Protein laboratories that run wide mini gels need to move the proteins from finished gels onto membranes by wet electroblotting, in the tank they already own. We want a blotting module: an open frame with electrodes that hangs in that tank and treats up to four gels together. Each gel must be loaded, checked and taken out by itself, by someone in wet gloves. It is a mid-priced product, at 500 a year.

The tank is 225 mm long and 100 mm wide inside. At 110 mm above its floor, which is also the highest buffer level, each end steps out by 10 mm. Beyond the step are two open notches, 5.5 mm wide, 22 mm apart and reaching 140 mm from the tank's middle. The lid carries the supply in two 4 mm sockets, 19 mm deep, 227 mm apart and both 8 mm behind the middle. They seat 13.5 mm above the notch floors and press with up to 30 N together. Lifting the lid must cut the current.

The buffer is salt water with 20% methanol. Nothing that corrodes may touch it. Parts are rinsed in warm water, never autoclaved.

We are a small laboratory-ware firm with a bench assembly room, a machine shop and a print room. Local suppliers turn, mould, thermoform, cut, bend and weld plastics and light metals.

| Target | Limit |
|---|---|
| Blot stack, each | 200 x 100 mm; gel, membrane and papers 1.8 mm thick |
| Active gel, all of it in the field | 175 x 85 mm |
| Supply | 100 V, 0.4 A for 1 h; 35 V overnight |
| Mean field at 100 V | at least 10 V/cm |
| Clear height under the gels for a stirring bar | at least 5 mm |
| Height above notch floors, plugs apart | at most 20 mm |
| Force to lift one gel out | at most 12 N |
| Dry mass | at most 0.9 kg |
| Temperature | 4 to 60 °C |

The designer's answer:

**What the tank and the gels ask**

At 100 V and 0.4 A the cell takes 40 W. Over an hour that is 144 kJ, which warms the tank's roughly 2 litres of buffer by about 17 K. The plastics therefore work warm and under load, and 60 °C comes only in rinsing. A field of 10 V/cm allows at most 100 mm between the electrodes, but the tank's 100 mm width is the tighter limit. Four stacks, their clamps and both electrodes must fit inside it.

The mechanical loads are small: the lid's push, about 13 N of wet weight, and the squeeze that keeps each gel on its membrane.

**Four cassettes or one stack**

All four gels could share one clamp. With two pads a gel, that stack is about 36 mm thick with its clamp, against 68.5 mm for four separate cassettes, and it would raise the field by more than half. But no gel could then be taken out alone. I choose four cassettes, standing upright in slots at 18.3 mm pitch.

The frame could be one moulded tub. Its slots would then lie along the mould's pull. At 0.5 degrees of draft a slot 109.5 mm high opens by 1.9 mm from foot to top, so it cannot grip a cassette evenly. I make two end walls instead, moulded across the slots. Their ribs reach 10 mm from the outer face, so the draft opens a slot by under 0.2 mm. Two flat plates join the walls and carry the electrodes.

**Platinum, and how much of it**

The wetted conductor must survive as an anode, so it is platinum. A coated sheet would give the most even field, but it needs a coating supplier and much more precious surface. A 0.2 mm wire in a serpentine is enough.

The outer gels stand 14 mm from the wire. With runs 20 mm apart, a point midway between runs is 17 mm from the nearest wire. At 40 mm spacing it would be 24 mm. Five runs take about 1.03 m, or 1.1 m with the tail: 0.106 x 1.1 / 0.0314 = 3.7 ohms.

The wire's own tail runs in a PTFE sleeve up to the plug, so there is no wetted joint. Nylon line ties the wire into a groove in each acrylic plate. Both plates are the same piece, one turned round.

**The pads are the spring**

A metal spring would corrode, so two 4 mm foam pads do the work. A closed cassette is 13.6 mm thick, with 3 mm grids. That leaves 7.6 mm inside, and 5.8 mm for the pads round a gel, so they are squeezed by 27.5%. At about 3 kPa over 200 x 100 mm, rigid grids would feel 60 N.

These grids are not rigid. I estimate that each bows by 0.6 mm, which leaves about half of the squeeze in the middle. Grids of 4 mm would bow about half as much, but they add 2 mm to each cassette. The module would grow from 92 to 100 mm over its screw heads and no longer enter the tank. I keep 3 mm.

**Closing it in wet gloves**

A pinned hinge would keep the halves together during loading. I prefer a channel 88 mm long along the foot of the black grid. The red grid's lower edge drops into it at a tilt and comes away completely for loading. Hooks in the channel enter round holes in both grids, so the closed halves lift as one.

At the top, a loose clip would be easy to lose. The latch is an inverted U that turns on the red grid and swings over both top edges. A nub clicks into a window of the black grid. Its lifting tab stands straight above the pivot, so a pull hardly turns the latch. The pivot is 43.5 mm off the cassette's middle, which makes one corner rub in its slot.

**Slots that let go and still hold**

The pads also spread the grids' free ends, to about 16 mm by my estimate, while a slot is 14.8 mm wide. Bevels at the ends of the feet take 2 mm off each side and lead the cassette in. Lower down, ramped guides on the ribs narrow the slot to 13.7 mm at the grids' ends. They hold the cassette upright without a tight fit over the whole height.

**Keeping brass dry**

Each plug screws into a brass insert in the top of a ledge. The insert's hole is blind, with 3.5 mm of plastic below. The brass ends 4.5 mm above the notch floors, which the buffer does not pass. Both plugs stand 8 mm behind the middle, so a reversed lid misses them by 16 mm. Lifting the lid parts both poles, but only if the frame stays down: the plugs grip with an estimated 18 N together, which is more than the module's wet weight. Each end therefore needs a catch that locks to the tank by itself as the frame goes in, and each must hold at least 15 N, as the 18 N is a guess and the sockets may press with up to 30 N together. How they grip the tank has to be worked out and tested, and they add a release by hand before the frame can be lifted out.

Two prongs on each ledge rest in the tank's notches. The prong nearer the plug takes about 13 N from the lid and 3 N of weight. At 16 N on its tip, 9 mm out from its step, it sees about 8 MPa, a fifth of ABS's yield of about 40 MPa.

**Making 500 a year**

- End walls: injection moulded in ABS, then drilled and tapped in a jig. One tool makes both, with the plug's hole and the pocket beside it changed over.
- Latches and channels: 2,000 of each, also moulded. The latch is ABS. The channel is rigid PVC, so that it solvent-welds to the PVC grid.
- Grids: routed from red and black PVC sheet. This needs no tool and gives the colour code, but it allows no stiffening ribs.
- Plates: drilled, grooved and cut from cast acrylic in one set-up, then annealed at 80 °C so that methanol does not craze them.
- Pads: die-cut from open-cell foam.

I buy the platinum wire, PTFE sleeve, nylon line, 4 mm plugs with M4 studs, solder tags, wave washers, inserts, nylon M4 x 8 screws and nylon binding posts with screws.

**Putting it together**

1. Lay and tie the wires in their plates.
2. Set the inserts hot, then fit tag, wave washer and plug.
3. Screw the plates to the walls, wires inward.
4. Lead each sleeved tail up through its ledge, solder it to its tag and seal the hole with silicone.
5. Hook and weld the channels to the black grids, and fit the latches to the red ones.
6. Lay in the pads, press each red half on and slide it until it clicks.
7. Lower the cassettes in, red to the anode.

**Check against the brief**

- Blot stack: met in size. The pads are 200 x 100 mm and are squeezed by 27.5% at the clips round a 1.8 mm stack. Contact at mid-blot is to be tested, above all warm, when I expect only a fifth of that squeeze. How much a gel needs, and which pads or grids would keep it, has to be worked out.
- Active gel: wide enough, with windows spanning 198.5 mm, though bars of 4.5 mm between columns and 7.5 mm between rows, and a 15 mm land for the pivot, shade parts of it. Missed in height: the windows span 80.5 mm, and over 88 mm of the length the latch covers their top 4.2 mm. Round holes near the foot add a little, but the channel covers three of the six. Transfer at these edges and behind the bars is to be tested, and the pivot's land must be narrowed or moved clear of the gel. The windows must span 4.5 mm more, 85 mm in all, and the latch's flanges must end above them; where the holes for the hooks and the nub then go, how well the shorter latch holds, and how much more the slimmer grids bow and press on their slots, has to be worked out.
- Supply: 100 V for an hour and 35 V overnight are to be tested.
- Mean field: met. The wires are 82.8 mm apart, so 100 / 8.28 = 12.1 V/cm. Even if all the current ran the full length of both wires, 3 V would be lost and 11.7 V/cm left. Evenness at the outer gels is to be tested.
- Stirring room: met, with 6.9 mm from the frame's foot to the channels.
- Height above the notch floors: met, at 15 mm to the top of the tabs.
- Tank and lid: met in size. The frame is 223 mm long over its bosses, 92 mm wide over the screws and 270 mm over the prongs. The prongs are 5 mm wide and 22 mm apart. The plugs are 227.2 mm apart, and their shoulders seat the sockets 13.5 mm above the notch floors. Cutting the current: missed, as 18 N of grip exceeds about 13 N of wet weight and the frame can rise with the lid unless it is held down.
- Lifting force: to be tested. With an estimated 8.8 N on each grid, friction of 0.3 and 2.7 N of wet weight, it is (5.3 + 2.7) / 0.88 = 9.1 N. The 0.88 allows for the off-centre tab.
- Dry mass: met, at about 0.75 kg. The eight grids are 330 g of it (29.6 cm³ x 1.4 g/cm³ each).
- Temperature: 4 to 60 °C is to be tested.
- Buffer: platinum is the only metal below the notch floors, so nothing that corrodes stands in it. How the loaded plastics bear warm 20% methanol is to be tested.
- Wet gloves: to be tested. The tabs leave 16.9 mm between them for a finger, or 14.4 mm at the ribs behind them, and the latch peaks at an estimated 12 N.
- Cost: not costed. Parts, tools and bench time have to be priced to show a middle price.

Some weak spots stay open. About 11 N on an open latch brings it to an estimated 0.7 of yield beside its stop, where it must be thickened if gloved hands push harder. Forcing the red grid well past 25 degrees can bend the channel, so a stop for the tilt has to be worked out. Nothing in the slots stops a cassette from going in back to front, so the user must go by the colours. A mistake drives the proteins away from the membrane, so walls and grids need a key. Acetone spoils most of these plastics, and neat alcohol crazes the acrylic; the instructions must forbid both.

I have not yet drawn the catches, the taller windows, the shorter latch flanges, the narrowed or moved pivot land or the key into the model below. I will not release it until all five are in.

design.py (build123d, millimetres) builds the pieces and their assembly, and ends with product, the parts list, where each made piece names the folder of its shop programs. Its other words: bodies: what moves as one, the first standing still; joins: how the copies of a body hold; joints: a tree, each at 0 in the pose drawn; flexible: thin and springy; stops: copies that meet at the end of a range; order: each copy with the way it comes from, and how far; show: about six seconds of the product at work; bends: pressed aside as the other moves; yearly: how many are made in a year; spec: the ratings, loads, sizes and flows of such a product; harnesses: wires and cables with their ends, holds and runs, cut to length.

FILE: design.py
"""Wide mini tank blotting module: four cassettes between two wire electrodes."""
from math import cos, radians, sin, tan

from build123d import *


DRAFT = 0.5
SLOPE = tan(radians(DRAFT))
FROM_FOOT = (Align.CENTER, Align.MIN)
STANDING = (Align.CENTER, Align.CENTER, Align.MIN)
HANGING = (Align.CENTER, Align.CENTER, Align.MAX)

LENGTH, WIDTH, HEIGHT = 220, 81, 118
WALL, RIB_DEPTH, RIB_LEAD_IN, ROOT_R = 3.5, 10, 0.8, 0.9
SLOTS, SLOT, SLOT_PITCH = 4, 14.8, 18.3
SLOT_Y = [(n - (SLOTS - 1) / 2) * SLOT_PITCH for n in range(SLOTS)]
GUIDE_Z, GUIDE_LENGTH, GUIDE_RAMP = (36, 80), 14, 10  # ramped guides on the ribs' flanks narrow each slot to the closed cassette
SILL_Z, SILL = 8.5, 3  # the sill runs under all four slots
FOOT_Z, FOOT_WIDTH = 5.5, 77
RELIEF, RELIEF_Z = 2, (21, 97)  # between the pads that carry the plates
LEDGE_WIDTH, LEDGE_HEIGHT, LEDGE_R, LEDGE_BLEND = 65, 9.5, 1, 2
LEDGE_MIDDLE, LEDGE_OUT, LEDGE_END = 8, 7, 4  # how far it stands out between the prongs, beside them and at its ends
LEDGE_Z = HEIGHT - LEDGE_HEIGHT
PRONG_Y, PRONG_WIDTH, STEP_OUT, PRONG_OUT, PRONG_HEIGHT = 11, 5, 16, 25, 5.5
SKIN, CORE_X = 2, 0.5  # the ledge is cored out from below
BOSS_D, BOSS_OUT, BOSS_Y, BOSS_Z = 6, 1.5, 35.5, (25, 89.5)
EJECTOR_D, EJECTOR_DEPTH, EJECTOR_Z = 9, 0.4, 111.5
LEAD_GROOVE, LEAD_DEPTH, LEAD_HOLE, LEAD_X = 1.8, 1, 1.5, -0.1
PLUG_X, PLUG_Y = 3.6, 8  # both plugs stand behind the middle, which keys the tank's lid
INSERT_HOLE = 6  # deep; it is blind, so that no buffer reaches brass
SCREW_Z = (16.5, 102.5)
SCREW_X = 104
BURR_ROOM, BURR_DEPTH = 5, 0.5  # where a tapped hole opens into an outer slot, the rib's flank is set back

# Electrodes. The rear plate is the front one turned round
PLATE, PLATE_Z, PLATE_R, PLATE_HOLE = 3, (5.5, 111), 3, 4.5
RUNS, RUN_PITCH, TOP_RUN, BEND_X, TRACK_END, SLEEVE_X = 5, 20, 98, 87.5, 98, 108
RUN_Z = [TOP_RUN - n * RUN_PITCH for n in range(RUNS)]
GROOVE, GROOVE_DEPTH = 2, 1
WIRE_D = 0.2
WIRE_Z = PLATE - GROOVE_DEPTH + WIRE_D / 2
WIRE_HOOK = 8  # its far end goes round the last tie and back
TIES_A_RUN, TIE_PITCH, TIE_D, TIE_HOLE, TIE_SPAN = 4, 57, 0.4, 1, 2
TIES = [((n - (TIES_A_RUN - 1) / 2) * TIE_PITCH, z) for z in RUN_Z for n in range(TIES_A_RUN)] + [(1 - TRACK_END, RUN_Z[-1])]
LEAD_LENGTH, LEAD_END = 62, 6.5  # up to the ledge's top, and on to the tag
LEAD_LOOP = [(0.5, 38, 97.5), (0.6, 32, 93.5), (0.6, 26, 91.5), (0.6, 19, 90.5), (0.6, 13, 91), (0.6, 7, 93), (0.6, 3, 96), (0.2, 0, 101)]  # out, y, z

# Cassettes; heights count from the foot of the grids
CLOSED = 13.6
GRID_LENGTH, GRID_HEIGHT, GRID, GRID_R, BLACK_TOP_R = 211, 100.5, 3, 1.5, 5
COLUMNS, COLUMN_PITCH, WINDOW, WINDOW_R = 7, 29, 24.5, 2.5
COLUMN_X = [(n - (COLUMNS - 1) / 2) * COLUMN_PITCH for n in range(COLUMNS)]
ROW_FOOT, ROW_PITCH, TOP_WINDOW = 14.5, 32, 16.5
ROWS = [(ROW_FOOT + n * ROW_PITCH, high) for n, high in enumerate((WINDOW, WINDOW, TOP_WINDOW))]
DRAIN_D, DRAIN_Z = 7.5, 7
DRAIN_X = [x + COLUMN_PITCH / 2 for x in COLUMN_X[:-1]]
PIVOT_X, PIVOT_Z, LAND = DRAIN_X[4], 95.5, 15
BEVEL_TAPER, BEVEL_R = 60, 4  # the cone that cuts the grids' bevels, whose widths follow
NOSE, NOSE_RUN = 3.5, 5  # leads the foot's ends, which the pads spread, into the slots
FOOT_BEVEL, TOP_BEVEL = 1.2, 2  # lead the foot into the channel, and the black grid into the latch
SKI, SKI_X = 2.6, 96  # on its pad side the red grid's foot rides up on the stack
PAD_LENGTH, PAD_HEIGHT, PAD_R = 200, 100, 2
PADS, PAD = 2, 4  # one on each side of the gel
PAD_PITCH = (CLOSED - 2 * GRID) / PADS  # round 1.8 of gel and papers they give 28% at the clips, and about half that where the grids bow
CLIP_LENGTH, CLIP_R = 88, 4  # channel and latch face each other
CHANNEL_WALL, CHANNEL_FLANGE = 1.6, 10
CHANNEL_ROOT, MOUTH, MOUTH_RUN = 0.8, 1, 2  # round inside corners, and a lead-in on the front flange
HOOK_X = (DRAIN_X[1], DRAIN_X[3])
HOOK_D, HOOK_WIDTH, HOOK, HOOK_RAMP = DRAIN_D - 0.5, 5, 1, (5, 7.5)  # hooks in the channel enter the grids' round holes
LATCH_WALL, LATCH_FLANGE = 1.4, 10
EAR, EAR_TAPER, EAR_HOLE = 1.8, (20, 40), 5.25  # its thickness at the pivot runs out along the flange
LEAD_IN, LEAD_RUN = 0.8, 1.6  # along the latch's rear flange and round its heel
TAB_WIDTH, TAB_TOP, EAR_DROP, EAR_RUN, EAR_TOE, EAR_R = 15, 19.5, 7, 16, 6, 6.5  # from the pivot
CLIP_X = PIVOT_X - TAB_WIDTH / 2 - CLIP_LENGTH / 2
EDGE_Z = GRID_HEIGHT - PIVOT_Z
REST, REST_WIDTH, REST_X = 0.3, 2, -88  # shut, the latch lands on this bar near its free end, and its heel stays clear
WEB_Z = EDGE_Z + REST
STOP_DEPTH, STOP_LAND, STOP_TOP = 2.5, 1.2, 15  # open, a rib behind the tab lands on the red grid's edge
HEEL_RUN, HEEL_RISE = 4, 3
TONGUE, TONGUE_HEIGHT = 5, 8  # the rear flange runs on behind the black grid
NUB_D, NUB_TIP, NUB = 3.6, 1.8, 0.5  # and a nub on it clicks into a window
NUB_Z = sum(ROWS[-1]) - PIVOT_Z - NUB_D / 2 - 0.1

# Bought parts
HEAD_D, SCREW_HEAD = 10, 2.5
THREAD, STUD = 4, 6  # M4
SCREW_LENGTH = 8  # 5 of thread, which bears twice what breaks the nylon screw; its tip stays 0.6 short of the outer slot
PIVOT_HEAD = 1
POST_D, POST, PIVOT_SCREW = 5, 5, 4  # a binding screw, whose post is 0.2 longer than ear and grid
WASHER_D, WASHER_HOLE, TAG, WAVE = 9, 4.3, 0.5, 0.5
TAG_WIDTH, TAG_TAIL, TAG_RISE, TAG_TURN = 2, 2.5, 15, 25  # the lower washer's tail, bent up and turned toward the lead
INSERT_D, INSERT = 5, 5
HEXAGON_AF, HEXAGON, PIN_D, PIN_LENGTH = 6, 3, 3.9, 19  # standard 4 mm plug
NECK_D, CAGE_D, CAGE_Z, LEAF = 3.2, 4.5, (6, 18.5), 0.25


def lead_grooves():
    """Grooves in a wall's outer face, which take the sleeved lead."""
    with BuildPart() as grooves:
        with BuildSketch(Plane.YZ):
            with Locations((0, TOP_RUN)):
                Rectangle(WIDTH + 2, LEAD_GROOVE)
                Rectangle(LEAD_GROOVE, LEDGE_Z - TOP_RUN, align=FROM_FOOT)
        extrude(amount=-LEAD_DEPTH)
    return grooves.part


def ledge_cores(side):
    """Three pockets under a ledge, which drain downward. It stays closed under the plug, which stands on that side in y."""
    near, inner, outer = PLUG_Y - INSERT_D / 2 - SKIN, PLUG_Y + INSERT_D / 2 + SKIN, LEDGE_WIDTH / 2 - SKIN
    with BuildPart() as cores:
        with BuildSketch(Plane.XY.offset(LEDGE_Z)):
            Polygon((CORE_X, inner), (LEDGE_OUT - SKIN, inner), (LEDGE_END - SKIN + 0.5, outer), (CORE_X, outer), align=None)
            Polygon((CORE_X, -outer), (LEDGE_END - SKIN + 0.5, -outer), (LEDGE_OUT - SKIN, -inner), (CORE_X, -inner), align=None)
            with Locations((CORE_X + 1, side * (near - inner + SKIN) / 2)):
                Rectangle(LEDGE_MIDDLE - SKIN - CORE_X - 1, near + inner - SKIN, align=(Align.MIN, Align.CENTER))
        extrude(amount=LEDGE_HEIGHT - SKIN, taper=DRAFT)
        fillet(cores.edges().filter_by_position(Axis.Z, LEDGE_Z + 1, HEIGHT - SKIN - 1), 0.8)
        fillet(cores.edges().group_by(Axis.Z)[-1], 0.5)
    return cores.part


def along(piece, axis):
    """The faces that run along a mould's pull."""
    return piece.faces().filter_by(lambda face: abs(face.normal_at().dot(axis.direction)) < 0.01)


def make_ledge():
    """The ledge with its two stepped prongs, which rest in the tank's notches."""
    with BuildPart() as ledge:
        with BuildSketch(Plane.XY.offset(LEDGE_Z)):
            Polygon((0, 0), (LEDGE_MIDDLE, 0), (LEDGE_MIDDLE, PRONG_Y), (LEDGE_OUT, PRONG_Y),
                    (LEDGE_END, LEDGE_WIDTH / 2), (0, LEDGE_WIDTH / 2), align=None)
            mirror(about=Plane.XZ)
        extrude(amount=LEDGE_HEIGHT)
        with Locations((0, -PRONG_Y, LEDGE_Z), (0, PRONG_Y, LEDGE_Z)):
            Box(STEP_OUT, PRONG_WIDTH, LEDGE_HEIGHT, align=(Align.MIN, *FROM_FOOT))
            Box(PRONG_OUT, PRONG_WIDTH, PRONG_HEIGHT, align=(Align.MIN, *FROM_FOOT))
        draft(along(ledge, Axis.X), Plane.YZ, DRAFT)

        def corners():
            return ledge.edges().filter_by(Axis.Z).filter_by_position(Axis.X, 0.1, STEP_OUT - LEDGE_BLEND)
        fillet(corners(), LEDGE_BLEND)
        fillet(ledge.edges().filter_by_position(Axis.X, 0.1, PRONG_OUT + 1) - corners(), LEDGE_R)
    return ledge.part


def make_wall_moulding(side):
    """The end wall as moulded. Its outer face is x = 0, and everything is drafted from there."""
    with BuildPart() as wall:
        with BuildSketch(Plane.YZ) as slab:
            Polygon((0, 0), (FOOT_WIDTH / 2, 0), (WIDTH / 2, FOOT_Z), (WIDTH / 2, HEIGHT), (0, HEIGHT), align=None)
            mirror(about=Plane.YZ)
        extrude(amount=WALL, dir=(-1, 0, 0))
        with BuildSketch(Plane.YZ) as ribs:
            add(slab.sketch_local)
            with Locations([(y, SILL_Z + WALL * SLOPE) for y in SLOT_Y]):
                Rectangle(SLOT, HEIGHT, align=FROM_FOOT, mode=Mode.SUBTRACT)
            with Locations([(y, z) for y in SLOT_Y for z in GUIDE_Z]), PolarLocations(SLOT / 2, 2):
                Trapezoid(GUIDE_LENGTH, (SLOT - CLOSED) / 2, GUIDE_RAMP, rotation=90, align=FROM_FOOT)
            Rectangle(2 * SLOT_Y[-1] + SLOT, SILL_Z - SILL, align=FROM_FOOT, mode=Mode.SUBTRACT)
            with Locations((-WIDTH / 2, RELIEF_Z[0]), (WIDTH / 2, RELIEF_Z[0])):
                Rectangle(2 * RELIEF, RELIEF_Z[1] - RELIEF_Z[0], align=FROM_FOOT, mode=Mode.SUBTRACT)
            chamfer(ribs.vertices().group_by(Axis.Y)[-1].sort_by(Axis.X)[1:-1], RIB_LEAD_IN)
        extrude(amount=RIB_DEPTH, dir=(-1, 0, 0))
        draft(along(wall, Axis.X), -Plane.YZ, DRAFT)
        roots = wall.edges().filter_by_position(Axis.X, -WALL - 0.01, -WALL + 0.01).filter_by_position(Axis.Z, 1, HEIGHT - 0.1)
        fillet([edge for edge in roots if abs(edge.center().Y) < WIDTH / 2 - RELIEF], ROOT_R)
        chamfer(wall.edges().group_by(Axis.X)[0], 0.5)
        with BuildSketch(Plane.YZ.offset(-WALL)), Locations([(y, EJECTOR_Z) for y in SLOT_Y]):
            Circle(EJECTOR_D / 2)
        extrude(amount=EJECTOR_DEPTH, mode=Mode.SUBTRACT)
        with BuildSketch(Plane.YZ.offset(-RIB_DEPTH)):
            with Locations([(SLOT_Y[-1] + SLOT / 2, z) for z in SCREW_Z]):
                Trapezoid(BURR_ROOM + 4 * BURR_DEPTH, 2 * BURR_DEPTH, 45, rotation=-90)
            mirror(about=Plane.YZ)
        extrude(amount=RIB_DEPTH - WALL, taper=DRAFT, mode=Mode.SUBTRACT)
        with Locations(Plane.YZ), Locations([(y, z) for y in (-BOSS_Y, BOSS_Y) for z in BOSS_Z]):
            Cone(BOSS_D / 2, BOSS_D / 2 - 0.2, BOSS_OUT, align=STANDING)
        add(make_ledge())
        add(lead_grooves(), mode=Mode.SUBTRACT)
        add(ledge_cores(side), mode=Mode.SUBTRACT)
        with Locations((PLUG_X, side * PLUG_Y, HEIGHT)):
            Hole(INSERT_D / 2, INSERT_HOLE)
    return wall.part


def make_wall(side):
    """The moulding, drilled for the lead, and tapped M4 through its four pads."""
    with BuildPart() as wall:
        add(make_wall_moulding(side))
        with Locations((LEAD_X, 0, HEIGHT)):
            Hole(LEAD_HOLE / 2, LEDGE_HEIGHT)
        for edge in (Plane.XZ, -Plane.XZ):
            with Locations([edge.shift_origin((SCREW_X - LENGTH / 2, 0, z)).offset(WIDTH / 2) for z in SCREW_Z]):
                Hole(THREAD / 2, SCREW_LENGTH)
    return wall.part


def make_anode_wall():
    return make_wall(-1)


def make_cathode_wall():
    return make_wall(1)


def track(start, end):
    """The electrode's serpentine, seen from inside the frame, from x = start on the top run to x = end on the lowest."""
    with BuildLine() as line:
        x = start
        for n, z in enumerate(RUN_Z[:-1]):
            way = 1 if n % 2 else -1
            Line((x, z), (x := way * BEND_X, z))
            ThreePointArc((x, z), (x + way * RUN_PITCH / 2, z - RUN_PITCH / 2), (x, z - RUN_PITCH))
        Line((x, RUN_Z[-1]), (end, RUN_Z[-1]))
    return line.wire()


def make_electrode_plate():
    """Lies with its grooved inner face up."""
    with BuildPart() as plate:
        with BuildSketch():
            with Locations((0, PLATE_Z[0])):
                RectangleRounded(LENGTH, PLATE_Z[1] - PLATE_Z[0], PLATE_R, align=FROM_FOOT)
            with Locations([(x, z) for x in (-SCREW_X, SCREW_X) for z in SCREW_Z]):
                Circle(PLATE_HOLE / 2, mode=Mode.SUBTRACT)
            with Locations(TIES), GridLocations(0, TIE_SPAN, 1, 2):
                Circle(TIE_HOLE / 2, mode=Mode.SUBTRACT)
        extrude(amount=PLATE)
        with BuildSketch(Plane.XY.offset(PLATE)):
            SlotArc(track(LENGTH / 2, -TRACK_END), GROOVE)
        extrude(amount=GROOVE_DEPTH, dir=(0, 0, -1), mode=Mode.SUBTRACT)
    return plate.part


def make_electrode():
    """Cut from the spool, and laid slack in the middle of the groove, whose bends leave room for the warm plate to grow."""
    # The hook at its far end is twisted shut; drawn straight
    (x, z), across = TIES[-1], TIE_D + WIRE_D
    runs = track(SLEEVE_X, x)
    with BuildPart() as wire:
        with BuildLine() as path:
            add(runs)
            TangentArc((x, z, 0), (x, z, across), tangent=(-1, 0, 0))
            Line((x, z, across), (x + WIRE_HOOK, z, across))
        with BuildSketch(Plane(runs @ 0, z_dir=runs % 0)):
            Circle(WIRE_D / 2)
        sweep(path=path.wire())
    return wire.part


def make_tie():
    """A turn of nylon line through two holes of the plate and over the wire."""
    # Drawn as a closed loop, without its knot
    high = WIRE_Z + WIRE_D / 2 + TIE_D
    with BuildSketch(Plane.YZ) as loop, Locations((0, -TIE_D / 2)):
        RectangleRounded(TIE_SPAN - TIE_HOLE + 2 * TIE_D, high, TIE_D, align=FROM_FOOT)
    path = loop.sketch.wire()
    with BuildPart() as tie:
        with BuildSketch(Plane(path @ 0, z_dir=path % 0)):
            Circle(TIE_D / 2)
        sweep(path=path)
    return tie.part


def windows(land_x):
    """Left, right, foot and height of each window. Two in the top row leave a land for the pivot."""
    for foot, high in ROWS:
        for x in COLUMN_X:
            left, right = x - WINDOW / 2, x + WINDOW / 2
            if foot == ROWS[-1][0] and abs(x - land_x) < COLUMN_PITCH:
                left, right = (left, land_x - LAND / 2) if x < land_x else (land_x + LAND / 2, right)
            yield left, right, foot, high


def bevels(side):
    """The bevelling cone's paths on a grid's outer face: from x, to x, height. side: 1 for the red grid, -1 for the black, which is turned round."""
    left, right = side * CLIP_X - CLIP_LENGTH / 2, side * CLIP_X + CLIP_LENGTH / 2
    paths = [(x - NOSE_RUN, x + NOSE_RUN, NOSE - BEVEL_R) for x in (-GRID_LENGTH / 2, GRID_LENGTH / 2)]
    paths.append((left, right, FOOT_BEVEL - BEVEL_R))
    if side < 0:
        paths.append((-PIVOT_X, right + TONGUE, GRID_HEIGHT - TOP_BEVEL + BEVEL_R))
    return paths


def bevel_cut(face, paths):
    with BuildPart() as cut:
        with BuildSketch(face):
            for left, right, z in paths:
                with Locations(((left + right) / 2, z)):
                    SlotCenterToCenter(right - left, 2 * BEVEL_R)
        extrude(amount=(0.2 - BEVEL_R) / tan(radians(BEVEL_TAPER)), taper=BEVEL_TAPER)
    return cut.part


def make_grid(top_r, side):
    """Lies with its outer face up."""
    with BuildPart() as grid:
        with BuildSketch() as sheet:
            Rectangle(GRID_LENGTH, GRID_HEIGHT, align=FROM_FOOT)
            fillet(sheet.vertices().group_by(Axis.Y)[0], GRID_R)
            fillet(sheet.vertices().group_by(Axis.Y)[-1], top_r)
            for left, right, foot, high in windows(side * PIVOT_X):
                with Locations(((left + right) / 2, foot)):
                    RectangleRounded(right - left, high, WINDOW_R, align=FROM_FOOT, mode=Mode.SUBTRACT)
            with Locations([(x, DRAIN_Z) for x in DRAIN_X]):
                Circle(DRAIN_D / 2, mode=Mode.SUBTRACT)
        extrude(amount=GRID)
        add(bevel_cut(Plane.XY.offset(GRID), bevels(side)), mode=Mode.SUBTRACT)
    return grid.part


def make_black_grid():
    # Its windows line up with the red grid's
    return make_grid(BLACK_TOP_R, -1)


def make_red_grid():
    with BuildPart() as grid:
        add(make_grid(GRID_R, 1))
        add(bevel_cut(Plane.XY.rotated((0, 180, 0)), [(-SKI_X, SKI_X, SKI - BEVEL_R)]), mode=Mode.SUBTRACT)
        with Locations((PIVOT_X, PIVOT_Z)):
            Hole(POST_D / 2)
    return grid.part


def make_pad():
    with BuildPart() as pad:
        with BuildSketch():
            RectangleRounded(PAD_LENGTH, PAD_HEIGHT, PAD_R, align=FROM_FOOT)
        extrude(amount=PAD)
    return pad.part


def hook_blades():
    """The room of the channel's four hooks, and of the drain slots under them through which they are moulded."""
    with BuildPart() as blades:
        with BuildSketch(Plane.XY.offset(-CHANNEL_WALL)):
            with Locations([(x - CLIP_X, CLOSED / 2 - HOOK) for x in HOOK_X]):
                Rectangle(HOOK_WIDTH, HOOK + 0.2, align=FROM_FOOT)
            mirror(about=Plane.XZ)
        extrude(amount=CHANNEL_WALL + HOOK_RAMP[1], taper=DRAFT)
    return blades.part


def make_channel():
    """The red grid's loose hinge. The grids stand on z = 0. Shut, the red grid is hooked to the black; tilted, it comes free."""
    # Its rear flange is solvent-welded to the black grid, PVC to PVC; the rear hooks place it and take the pull
    half, knee = CLOSED / 2, CHANNEL_FLANGE - MOUTH_RUN
    with BuildPart() as hooks:
        with BuildSketch(Plane.YZ):
            Polygon((half - HOOK, 0), (half + HOOK, 0), (half + HOOK, HOOK_RAMP[1]),
                    (half + HOOK_RAMP[1] * SLOPE, HOOK_RAMP[1]), (half - HOOK, HOOK_RAMP[0]), align=None)
            mirror(about=Plane.YZ)
        extrude(amount=CLIP_LENGTH, both=True)
        with BuildSketch(Plane.XZ), Locations([(x - CLIP_X, DRAIN_Z) for x in HOOK_X]):
            Circle(HOOK_D / 2)
        extrude(amount=CLOSED, both=True, mode=Mode.INTERSECT)
        add(hook_blades(), mode=Mode.INTERSECT)
    with BuildPart() as channel:
        with Locations((0, 0, -CHANNEL_WALL)):
            Box(CLIP_LENGTH, CLOSED + 2 * CHANNEL_WALL, CHANNEL_WALL + CHANNEL_FLANGE, align=STANDING)
        draft(along(channel, Axis.Z), -Plane.XY, DRAFT)
        fillet(channel.edges().filter_by(Axis.Y).group_by(Axis.Z)[-1], CLIP_R)
        with BuildSketch(Plane.YZ) as room:
            Polygon((-half, 0), (half, 0), (half + CHANNEL_FLANGE * SLOPE, CHANNEL_FLANGE),
                    (-half - knee * SLOPE - MOUTH, CHANNEL_FLANGE), (-half - knee * SLOPE, knee), align=None)
            fillet(room.vertices().group_by(Axis.Y)[0], CHANNEL_ROOT)
        extrude(amount=CLIP_LENGTH, both=True, mode=Mode.SUBTRACT)
        add(hook_blades(), mode=Mode.SUBTRACT)
        add(hooks.part)
    return channel.part


def latch_room(deep):
    """The inside of the latch, from the web down: the closed cassette, with draft, and a lead-in for the black grid."""
    half, lip = CLOSED / 2, CLOSED / 2 + LATCH_FLANGE * SLOPE
    with BuildPart() as room:
        with BuildSketch(Plane.YZ.offset(-TAB_WIDTH / 2)), Locations((0, WEB_Z)):
            Polygon((half, 0), (-half, 0), (-half - deep * SLOPE, -deep), (lip + LEAD_IN, -deep),
                    (lip + LEAD_IN, -LATCH_FLANGE), (lip, LEAD_RUN - LATCH_FLANGE), align=None)
        extrude(amount=CLIP_LENGTH, dir=(-1, 0, 0))
        with Locations((REST_X, 0, EDGE_Z)):
            Box(REST_WIDTH, 2 * CLOSED, REST, align=STANDING, mode=Mode.SUBTRACT)
    return room.part


def make_latch():
    """Built about its pivot. The front flange swells into the ear, from which the thin lifting tab rises."""
    half, foot, top = TAB_WIDTH / 2, WEB_Z - LATCH_FLANGE, WEB_Z + LATCH_WALL
    front, rear = Plane.XZ.offset(CLOSED / 2), Plane.XZ.offset(-CLOSED / 2)
    with BuildPart() as latch:
        with BuildSketch(front) as hood:
            with Locations((-half, foot)):
                Rectangle(CLIP_LENGTH, top - foot, align=(Align.MAX, Align.MIN))
            fillet(hood.vertices().group_by(Axis.Y)[0], CLIP_R)
        extrude(amount=CLOSED + LATCH_WALL, dir=(0, 1, 0))
        draft(latch.faces().sort_by(Axis.Z)[-1], -front, DRAFT)
        with BuildSketch(front) as heel:
            Polygon((-half - HEEL_RUN, WEB_Z), (-EDGE_Z, WEB_Z), (-EDGE_Z, top + HEEL_RISE), (-half - HEEL_RUN, top), align=None)
        extrude(amount=STOP_DEPTH, dir=(0, 1, 0))
        with BuildSketch(Plane.XY.offset(WEB_Z)), Locations((-EDGE_Z, -CLOSED / 2)):
            Polygon((0, 0), (0, STOP_DEPTH), (-STOP_LAND, STOP_DEPTH), (EDGE_Z - half, 0), align=None)
        extrude(amount=STOP_TOP - WEB_Z)
        with BuildSketch(front):
            Rectangle(TAB_WIDTH, TAB_TOP - half, align=FROM_FOOT)
            with Locations((0, TAB_TOP - half)):
                Circle(half)
            add(heel.sketch_local)
        extrude(amount=LATCH_WALL, dir=(0, -1, 0))
        with BuildSketch(front) as ear:
            Polygon((-EAR_RUN, foot), (EAR_TOE, -EAR_DROP), (half, -1), (half, top), (-EAR_RUN, top), align=None)
            fillet(ear.vertices().group_by(Axis.Y)[-1].sort_by(Axis.X)[-1], EAR_R)
            fillet(ear.vertices().sort_by(Axis.Y)[0], 1)
            add(hood.sketch_local)
        extrude(amount=EAR, dir=(0, -1, 0))
        with BuildSketch(), Locations((0, -CLOSED / 2)):
            Polygon((-EAR_TAPER[0], -EAR), (-EAR_TAPER[1], -LATCH_WALL), (-LENGTH, -LATCH_WALL), (-LENGTH, -EAR), align=None)
        extrude(amount=TAB_TOP, both=True, mode=Mode.SUBTRACT)
        with BuildSketch(rear), Locations((-half - CLIP_LENGTH, foot)):
            RectangleRounded(2 * TONGUE, TONGUE_HEIGHT, 1, align=FROM_FOOT)
        extrude(amount=-LATCH_WALL)
        with Locations(rear), Locations((-half - CLIP_LENGTH - TONGUE / 2, NUB_Z)):
            Cone(NUB_D / 2, NUB_TIP / 2, NUB, align=STANDING)
        add(latch_room(2 * LATCH_FLANGE), mode=Mode.SUBTRACT)
        corner = Vector(-half - CLIP_R, CLOSED / 2 + LATCH_FLANGE * SLOPE, foot + CLIP_R)
        with BuildSketch(Plane(corner, x_dir=(0, 1, 0), z_dir=(1, 0, 0))), Locations((0, -CLIP_R)):
            Polygon((-LEAD_IN, 2 * LEAD_RUN), (-LEAD_IN, -LEAD_RUN), (2 * LEAD_IN, -LEAD_RUN), align=None)
        revolve(axis=Axis(corner, (0, -1, 0)), revolution_arc=90, mode=Mode.SUBTRACT)
        with Locations(front):
            Hole(EAR_HOLE / 2)
    return latch.part


def make_plug():
    """For a standard 4 mm socket, 19 deep: a pin with a neck for its spring, a hexagon and an M4 stud. It bears on z = 0."""
    r, tip = PIN_D / 2, HEXAGON + PIN_LENGTH
    with BuildPart() as plug:
        with BuildSketch(Plane.XZ):
            with BuildLine():
                Polyline((0, tip), (0, 0), (r, 0), (r, CAGE_Z[0]), (NECK_D / 2, CAGE_Z[0]), (NECK_D / 2, CAGE_Z[1]), (r, CAGE_Z[1]), (r, tip - r))
                RadiusArc((r, tip - r), (0, tip), -r)
            make_face()
        revolve(axis=Axis.Z)
        with BuildSketch():
            RegularPolygon(HEXAGON_AF / 2, 6, major_radius=False)
        extrude(amount=HEXAGON)
        chamfer(plug.edges().filter_by(GeomType.LINE).filter_by_position(Axis.Z, HEXAGON - 0.01, HEXAGON + 0.01), 0.3)
        Cylinder(THREAD / 2, STUD, align=HANGING)
    return plug.part


def make_plug_spring():
    """The plug's cage of six bowed leaves, which a 4 mm socket presses in."""
    r, (foot, top), band = NECK_D / 2, CAGE_Z, 1.5
    middle = (foot + top) / 2
    with BuildPart() as cage:
        with BuildSketch(Plane.XZ):
            with BuildLine():
                for out in (0, LEAF):
                    Line((r + out, foot), (r + out, foot + band))
                    ThreePointArc((r + out, foot + band), (CAGE_D / 2 - LEAF + out, middle), (r + out, top - band))
                    Line((r + out, top - band), (r + out, top))
                for z in CAGE_Z:
                    Line((r, z), (r + LEAF, z))
            make_face()
        revolve(axis=Axis.Z)
        with Locations((0, 0, middle)), PolarLocations(r, 6):
            Box(r, 0.5, top - foot - 2 * band - 0.5, mode=Mode.SUBTRACT)
    return cage.part


def make_wave_washer():
    # Locks the plug and keeps the tag pressed on the insert. Drawn flat
    with BuildPart() as washer:
        Cylinder(WASHER_D / 2, WAVE, align=STANDING)
        Hole(WASHER_HOLE / 2)
    return washer.part


def make_solder_tag():
    with BuildPart() as tag:
        with Locations(Location((WASHER_D / 2 - TAG, 0), (0, -TAG_RISE, 0))):
            Box(TAG + TAG_TAIL, TAG_WIDTH, TAG, align=(Align.MIN, *FROM_FOOT))
        Cylinder(WASHER_D / 2, TAG, align=STANDING)
        Hole(WASHER_HOLE / 2)
    return tag.part


def make_insert():
    with BuildPart() as insert:
        Cylinder(INSERT_D / 2, INSERT, align=HANGING)
        Hole(THREAD / 2)
    return insert.part


def domed_head(across, high):
    with BuildPart() as head:
        with BuildSketch(Plane.XZ):
            with BuildLine():
                Polyline((0, high), (0, 0), (across / 2, 0), (across / 2, high / 3))
                TangentArc((0, high), (across / 2, high / 3), tangent=(1, 0))
            make_face()
        revolve(axis=Axis.Z)
    return head.part


def make_screw(head=SCREW_HEAD, length=SCREW_LENGTH):
    with BuildPart() as screw:
        add(domed_head(HEAD_D, head))
        Cylinder(THREAD / 2, length, align=HANGING)
        with BuildSketch(Plane.XY.offset(head)):
            Rectangle(3.5, 0.6, rotation=45)
            Rectangle(3.5, 0.6, rotation=-45)
        extrude(amount=-0.7 * head, taper=5, mode=Mode.SUBTRACT)
    return screw.part


def make_pivot_post():
    """Passes the latch's ear, which turns on it, and the red grid."""
    with BuildPart() as post:
        Cylinder(POST_D / 2, POST, align=HANGING)
        Hole(THREAD / 2)
        add(domed_head(HEAD_D, PIVOT_HEAD))
    return post.part


def make_pivot_screw():
    # Tightened on the post's end; its head sinks into the pad's margin
    return make_screw(PIVOT_HEAD, PIVOT_SCREW)


if __name__ == "__main__":
    plate, electrode, tie, screw = make_electrode_plate(), make_electrode(), make_tie(), make_screw()
    plug, spring, tag, wave, insert = make_plug(), make_plug_spring(), make_solder_tag(), make_wave_washer(), make_insert()
    red, black, pad, channel, latch = make_red_grid(), make_black_grid(), make_pad(), make_channel(), make_latch()
    post, pivot_screw = make_pivot_post(), make_pivot_screw()
    upright = Rot(90, 0, 0)
    plates = [Rot(0, 0, turn) * Pos(0, WIDTH / 2 + PLATE, 0) * upright for turn in (180, 0)]
    plugs = [Pos(side * (LENGTH / 2 + PLUG_X), PLUG_Y, HEIGHT) for side in (-1, 1)]
    slots = [Pos(0, y, SILL_Z) for y in SLOT_Y]
    outward = Pos(0, GRID - CLOSED / 2, 0) * upright
    pads = [Pos(0, (n - (PADS - 1) / 2) * PAD_PITCH + PAD / 2, 0) * upright for n in range(PADS)]
    assembly = Compound(children=[
        Location((-LENGTH / 2, 0, 0), (0, 0, 180)) * make_anode_wall(),  # Anode wall-1
        Location((LENGTH / 2, 0, 0)) * make_cathode_wall(),  # Cathode wall-1
        *[at * plate for at in plates],  # Electrode plate
        *[at * Pos(0, 0, WIRE_Z) * electrode for at in plates],  # Electrode
        *[at * Pos(x, z) * tie for at in plates for x, z in TIES],  # Tie
        *[at * Pos(x, z) * Rot(180, 0, 0) * screw for at in plates for x in (-SCREW_X, SCREW_X) for z in SCREW_Z],  # Screw
        *[at * insert for at in plugs],  # Insert
        *[at * Rot(0, 0, turn - 90) * tag for at, turn in zip(plugs, (TAG_TURN, -TAG_TURN))],  # Solder tag
        *[at * Pos(0, 0, TAG) * wave for at in plugs],  # Wave washer
        *[at * Pos(0, 0, TAG + WAVE) * plug for at in plugs],  # Plug
        *[at * Pos(0, 0, TAG + WAVE) * spring for at in plugs],  # Plug spring
        *[at * Pos(CLIP_X, 0, 0) * channel for at in slots],  # Channel
        *[at * Rot(0, 0, 180) * outward * black for at in slots],  # Black grid
        *[at * layer * pad for at in slots for layer in pads],  # Pad
        *[at * outward * red for at in slots],  # Red grid
        *[at * Pos(PIVOT_X, 0, PIVOT_Z) * latch for at in slots],  # Latch
        *[at * outward * Pos(PIVOT_X, PIVOT_Z, POST) * post for at in slots],  # Pivot post
        *[at * outward * Pos(PIVOT_X, PIVOT_Z) * Rot(180, 0, 0) * pivot_screw for at in slots],  # Pivot screw
    ])

# Motion, order of assembly, wiring and handling
CASSETTES = range(1, SLOTS + 1)
LIFT, LATCH_OPEN = 120, 90
UNHOOK, TILT = 15, 25  # from the first the red grid lifts out of the channel; at the second it lies along the lead-in


def pads_of(n):
    return [f"Pad-{(n - 1) * PADS + k}" for k in range(1, PADS + 1)]


def ties_of(n):
    return [f"Tie-{(n - 1) * len(TIES) + k}" for k in range(1, len(TIES) + 1)]


POLES = [(1, "Anode wall-1", -1), (2, "Cathode wall-1", 1)]  # number, wall, and the side in x of the wall and in y of the plate
bodies, joins, joints, stops, order = {"frame": ["Anode wall-1"]}, [], [], [], []
for n, wall, side in POLES:
    joins += [[tie, f"Electrode plate-{n}", "tie"] for tie in ties_of(n)]  # the ties shut the wire in its groove
    joins += [[f"Electrode-{n}", ties_of(n)[-1], "tie"], [f"Insert-{n}", wall, "press"]]  # the insert is set in hot
    order += [
        {"group": f"end {n}", "steps": [
            {"put": [wall]},
            {"put": [f"Insert-{n}"], "from": [0, 0, 1], "travel": 10},
            {"put": [f"Solder tag-{n}"], "from": [0, 0, 1], "travel": 10},
            {"put": [f"Wave washer-{n}"], "from": [0, 0, 1], "travel": 10},
            {"put": [f"Plug-{n}", f"Plug spring-{n}"], "from": [0, 0, 1], "travel": 20}]},  # tightened before the lead is soldered on
        {"group": f"electrode {n}", "steps": [
            {"put": [f"Electrode plate-{n}"]},
            {"put": [f"Electrode-{n}"], "from": [0, -side, 0], "travel": 10},
            {"put": ties_of(n), "in_place": "tied"}]}]
order += [{"put": ["@end 1"]}, {"put": ["@electrode 1"], "from": [0, -1, 0], "travel": 20},
          {"put": ["Screw-3", "Screw-4"], "from": [0, -1, 0], "travel": 15},
          {"put": ["@end 2"], "from": [0, 1, 0], "travel": 20},
          {"put": ["Screw-1", "Screw-2"], "from": [0, -1, 0], "travel": 15},
          {"put": ["@electrode 2"], "from": [0, 1, 0], "travel": 20},
          {"put": [f"Screw-{k}" for k in range(5, 9)], "from": [0, 1, 0], "travel": 15}]
for n, y in zip(CASSETTES, SLOT_Y):
    black, red, latch, channel = (f"{piece}-{n}" for piece in ("Black grid", "Red grid", "Latch", "Channel"))
    pivot = [f"Pivot post-{n}", f"Pivot screw-{n}"]
    bodies |= {f"cassette {n}": [black, channel, *pads_of(n)], f"red half {n}": [red, *pivot], f"latch {n}": [latch]}
    joins += [[channel, black, "glue"], *[[pad, channel, "rests"] for pad in pads_of(n)]]
    joints += [
        {"name": f"lift {n}", "type": "slide", "on": "frame", "moves": f"cassette {n}", "at": [0, y, SILL_Z], "axis": [0, 0, 1],
         "range": [0, LIFT], "comes_out": True},
        {"name": f"open {n}", "type": "hinge", "on": f"cassette {n}", "moves": f"red half {n}", "at": [0, y - CLOSED / 2, SILL_Z + CHANNEL_FLANGE - MOUTH_RUN],
         "axis": [1, 0, 0], "range": [0, TILT], "after": {f"lift {n}": LIFT, f"latch {n}": LATCH_OPEN}, "holds_by": "hand", "lifts_off": True},  # no pin: the grid rocks on the channel's flange
        {"name": f"latch {n}", "type": "hinge", "on": f"red half {n}", "moves": f"latch {n}", "at": [PIVOT_X, y, SILL_Z + PIVOT_Z],
         "axis": [0, 1, 0], "range": [0, LATCH_OPEN], "after": {f"lift {n}": LIFT}, "holds_by": [latch, black]}]  # the pads hold the black grid over its nub
    stops += [{"joint": f"lift {n}", "at": 0, "between": [black, "Anode wall-1"]},
              {"joint": f"latch {n}", "at": 0, "between": [latch, red]},
              {"joint": f"latch {n}", "at": LATCH_OPEN, "between": [latch, red]}]
    order += [
        {"group": f"red half {n}", "steps": [
            {"put": [red]}, {"put": [latch], "from": [0, 0, 1], "travel": 20},
            {"put": [pivot[0]], "from": [0, -1, 0], "travel": 10}, {"put": [pivot[1]], "from": [0, 1, 0], "travel": 20}]},
        {"group": f"cassette {n}", "steps": [
            {"put": [black]}, {"put": [channel], "path": [[0, 2 * HOOK, 0], [0, 0, -15]]},
            *[{"put": [pad], "from": [0, 0, 1], "travel": 105} for pad in reversed(pads_of(n))],
            {"put": [f"@red half {n}"], "path": [[0, HOOK + 0.1, 0], [0, 0, LATCH_FLANGE + 1], [0, -30, 0]]}]},  # empty, it is pressed on and slid until it clicks
        {"put": [f"@cassette {n}"], "from": [0, 0, 1], "travel": LIFT}]


def lead(n, wall, side):
    """The electrode's own tail in a PTFE sleeve: round the wall's edge, in a loop over its outer face, and up through the ledge to the tag, in the dry."""
    def at(out, y, z):
        return [side * (LENGTH / 2 + out), y, z]
    reach, x, y = WASHER_D / 2 + TAG_TAIL / 4, -sin(radians(TAG_TURN)), -cos(radians(TAG_TURN))  # along the tag's tail
    return {"name": f"Lead {n}", "after": "Screw-8",
            "ends": {"wire": {"on": f"Electrode-{n}", "by": "lead", "at": at(SLEEVE_X - LENGTH / 2, side * (WIDTH / 2 + GROOVE_DEPTH / 2), TOP_RUN), "out": [side, 0, 0]},
                     "tag": {"on": f"Solder tag-{n}", "by": "solder", "at": at(PLUG_X + reach * x, PLUG_Y + reach * y, HEIGHT + TAG + 0.6), "out": [side * x, y, 0.4]}},
            "holds": {"seal": {"by": "glue", "on": wall, "at": at(LEAD_X, 0, HEIGHT - 3), "along": [0, 0, 1]}},  # silicone in the top of the hole
            "runs": [{"dressed": True, "via": ["wire", LEAD_LENGTH, *[at(out, side * y, z) for out, y, z in LEAD_LOOP], at(LEAD_X, 0, LEDGE_Z), "seal", LEAD_END, "tag"]}],
            "wires": [["ANODE" if side < 0 else "CATHODE", "wire.1", "tag.1", "AWG32 platinum PTFE clear", 0.4]]}


harnesses = [lead(*pole) for pole in POLES]

front = SLOT_Y[0] - CLOSED / 2
by_tab = {"joint": "lift 1", "grip": "Latch-1", "at": [PIVOT_X, front, SILL_Z + PIVOT_Z + TAB_TOP - 5], "hold": "Anode wall-1",
          "by": [*[[grid, wall] for grid in ("Red grid-1", "Black grid-1") for _, wall, _ in POLES], *pads_of(1)],
          "source": "worked"}  # with a gel; the pads spread the grids' ends against the ribs' guides
by_hood = {"joint": "latch 1", "grip": "Latch-1", "at": [CLIP_X - CLIP_LENGTH / 2 + 6, front - LATCH_WALL, SILL_Z + GRID_HEIGHT - 3], "hold": "Red grid-1",
           "by": [["Latch-1", "Black grid-1"], "friction and the nub's ramp, both under the squeezed pads"], "source": "worked"}
by_edge = {"joint": "open 1", "grip": "Red grid-1", "at": [2 - GRID_LENGTH / 2, front, SILL_Z + GRID_HEIGHT - 3], "hold": "Black grid-1",
           "by": [["Pad-1", "Red grid-1"]], "source": "worked"}
by_lid = {"mate": "4 mm socket", "grip": "Plug-1", "at": [-LENGTH / 2 - PLUG_X, PLUG_Y, HEIGHT + PIN_LENGTH], "hold": "Anode wall-1",
          "by": ["Plug spring-1", "Plug spring-2"], "source": "worked"}
PAD_PUSH = [[0, 14], [1, 8], [2, 3.5], [3, 1.5], [5, 0.3], [8, -0.2], [UNHOOK, -0.5]]  # degrees open, and newtons at the top edge, with a gel
acts = [
    {"act": "cassette out", "from": 0, "to": LIFT, "curve": [[0, 7.5], [45, 6.5], [76, 4], [104, 2.5], [110, 1.2], [LIFT, 1.2]], **by_tab},
    {"act": "latch open", "from": 0, "to": LATCH_OPEN, "curve": [[0, 4], [0.6, 12], [1, 5.5], [3, 5.5], [5, 3], [15, 2], [55, 0.5], [LATCH_OPEN, 0.3]], **by_hood},
    {"act": "cassette open", "from": 0, "to": UNHOOK, "curve": [[angle, -push] for angle, push in PAD_PUSH], **by_edge},
    {"act": "cassette close", "from": UNHOOK, "to": 0, "curve": PAD_PUSH[::-1], **by_edge},
    {"act": "latch close", "from": LATCH_OPEN, "to": 0, "curve": [[LATCH_OPEN, 0.3], [55, 0.8], [15, 2], [5, 3], [4, 12], [3, 5.5], [0.6, 5.5], [0.3, 1], [0, 4]], **by_hood},
    {"act": "cassette in", "from": LIFT, "to": 0, "curve": [[LIFT, -1.2], [110, -1.2], [106, 4], [104, 0], [76, 1], [72, 4], [69, 2], [45, 4], [0, 4.5]], **by_tab},
    {"act": "lift", "mate": "tank", "from": 0, "to": 130, "grip": "Anode wall-1", "at": [-LENGTH / 2 - STEP_OUT / 2, -PRONG_Y, LEDGE_Z],
     "by": [], "curve": [[0, 0], [2, 7.5], [130, 7.5]], "source": "worked"},
    {"act": "tank lid on", "from": 0, "to": PIN_LENGTH, "curve": [[0, 0], [5, 2], [9, 20], [12, 14], [PIN_LENGTH, 15]], **by_lid},
    {"act": "tank lid off", "from": PIN_LENGTH, "to": 0, "curve": [[PIN_LENGTH, 18], [17, 14], [10, 14], [5, 1], [0, 0]], **by_lid}]

product = {
    "name": "Wide mini tank blotting module",
    "yearly": 500,
    "pieces": {
        "Anode wall": {"folder": "anode_wall", "material": "ABS", "finish": "white plastic"},
        "Cathode wall": {"folder": "cathode_wall", "material": "ABS", "finish": "white plastic"},
        "Electrode plate": {"folder": "electrode_plate", "material": "acrylic", "finish": "clear"},
        "Electrode": {"bought": "platinum wire 0.2 mm, annealed, on a spool", "material": "platinum", "finish": "#d0d0cc platinum", "flexible": True},
        "Red grid": {"folder": "red_grid", "material": "PVC", "finish": "#b81a1c plastic"},
        "Black grid": {"folder": "black_grid", "material": "PVC", "finish": "black plastic"},
        "Pad": {"folder": "pad", "material": "foam", "finish": "#1c62a0 foam"},  # reticulated polyurethane
        "Channel": {"folder": "channel", "material": "PVC", "finish": "white plastic"},
        "Latch": {"folder": "latch", "material": "ABS", "finish": "white plastic"},
        "Pivot post": {"bought": "nylon binding post M4, 5 long, low head", "material": "PA6", "finish": "#eeeae0 plastic",
                       "threads": [{"male": False, "d": THREAD, "pitch": 0.7, "from": [0, 0, -POST], "to": [0, 0, 0]}]},
        "Pivot screw": {"bought": "nylon binding screw M4x4, low head, cross recess", "material": "PA6", "finish": "#eeeae0 plastic",
                        "threads": [{"male": True, "d": THREAD, "pitch": 0.7, "from": [0, 0, 0], "to": [0, 0, -PIVOT_SCREW]}]},
        "Tie": {"bought": "nylon line 0.4 mm", "material": "PA6", "finish": "white plastic", "flexible": True},
        "Screw": {"bought": "nylon mushroom head screw M4x8, cross recess", "material": "PA6", "finish": "#eeeae0 plastic",
                  "threads": [{"male": True, "d": THREAD, "pitch": 0.7, "from": [0, 0, 0], "to": [0, 0, -SCREW_LENGTH]}]},
        "Plug": {"bought": "4 mm plug with M4 stud, gold plated, 32 A", "material": "brass C360", "finish": "gold",
                 "threads": [{"male": True, "d": THREAD, "pitch": 0.7, "from": [0, 0, -1], "to": [0, 0, -STUD]}]},
        "Plug spring": {"bought": "4 mm plug with M4 stud, gold plated, 32 A", "material": "phosphor bronze", "finish": "gold", "flexible": True},
        "Solder tag": {"bought": "solder tag M4, tinned brass", "material": "brass C260", "finish": "tin"},
        "Wave washer": {"bought": "DIN137 M4", "material": "stainless spring steel 301", "finish": "stainless steel"},
        "Insert": {"bought": "INSERT M4x5", "material": "brass C360", "finish": "brass"}},
    "harnesses": harnesses,
    "bends": [[pads_of(n)[0], f"Red grid-{n}"] for n in CASSETTES],
    "spec": {"size": [LENGTH + 2 * PRONG_OUT, None, HEIGHT + TAG + WAVE + HEXAGON + PIN_LENGTH], "grams": 750, "volts": 100, "watts": 40,
             "mates": [["Plug-1", "4 mm plug"]], "range_c": [4, 60], "meets": ["water", "buffer with 20% methanol"],
             "wetted": ["Anode wall-1", "Cathode wall-1", *[f"{piece}-1" for piece in (
                 "Electrode plate", "Electrode", "Tie", "Screw", "Red grid", "Black grid", "Pad", "Channel", "Latch", "Pivot post", "Pivot screw")]],
             "loads": [{"on": "Plug-1", "newtons": 15, "way": [0, 0, -1]}, {"on": "Latch-1", "newtons": 15, "way": [0, 0, -1]}],
             "acts": acts},
    "bodies": bodies, "joins": joins, "joints": joints, "stops": stops, "order": order,
    "show": [{"move": {"lift 1": LIFT}, "seconds": 1.2}, {"move": {"latch 1": LATCH_OPEN}, "seconds": 0.8}, {"move": {"open 1": TILT}, "seconds": 0.8},
             {"move": {"open 1": 0}, "seconds": 0.8}, {"move": {"latch 1": 0}, "seconds": 0.8}, {"move": {"lift 1": 0}, "seconds": 1.2}],
}
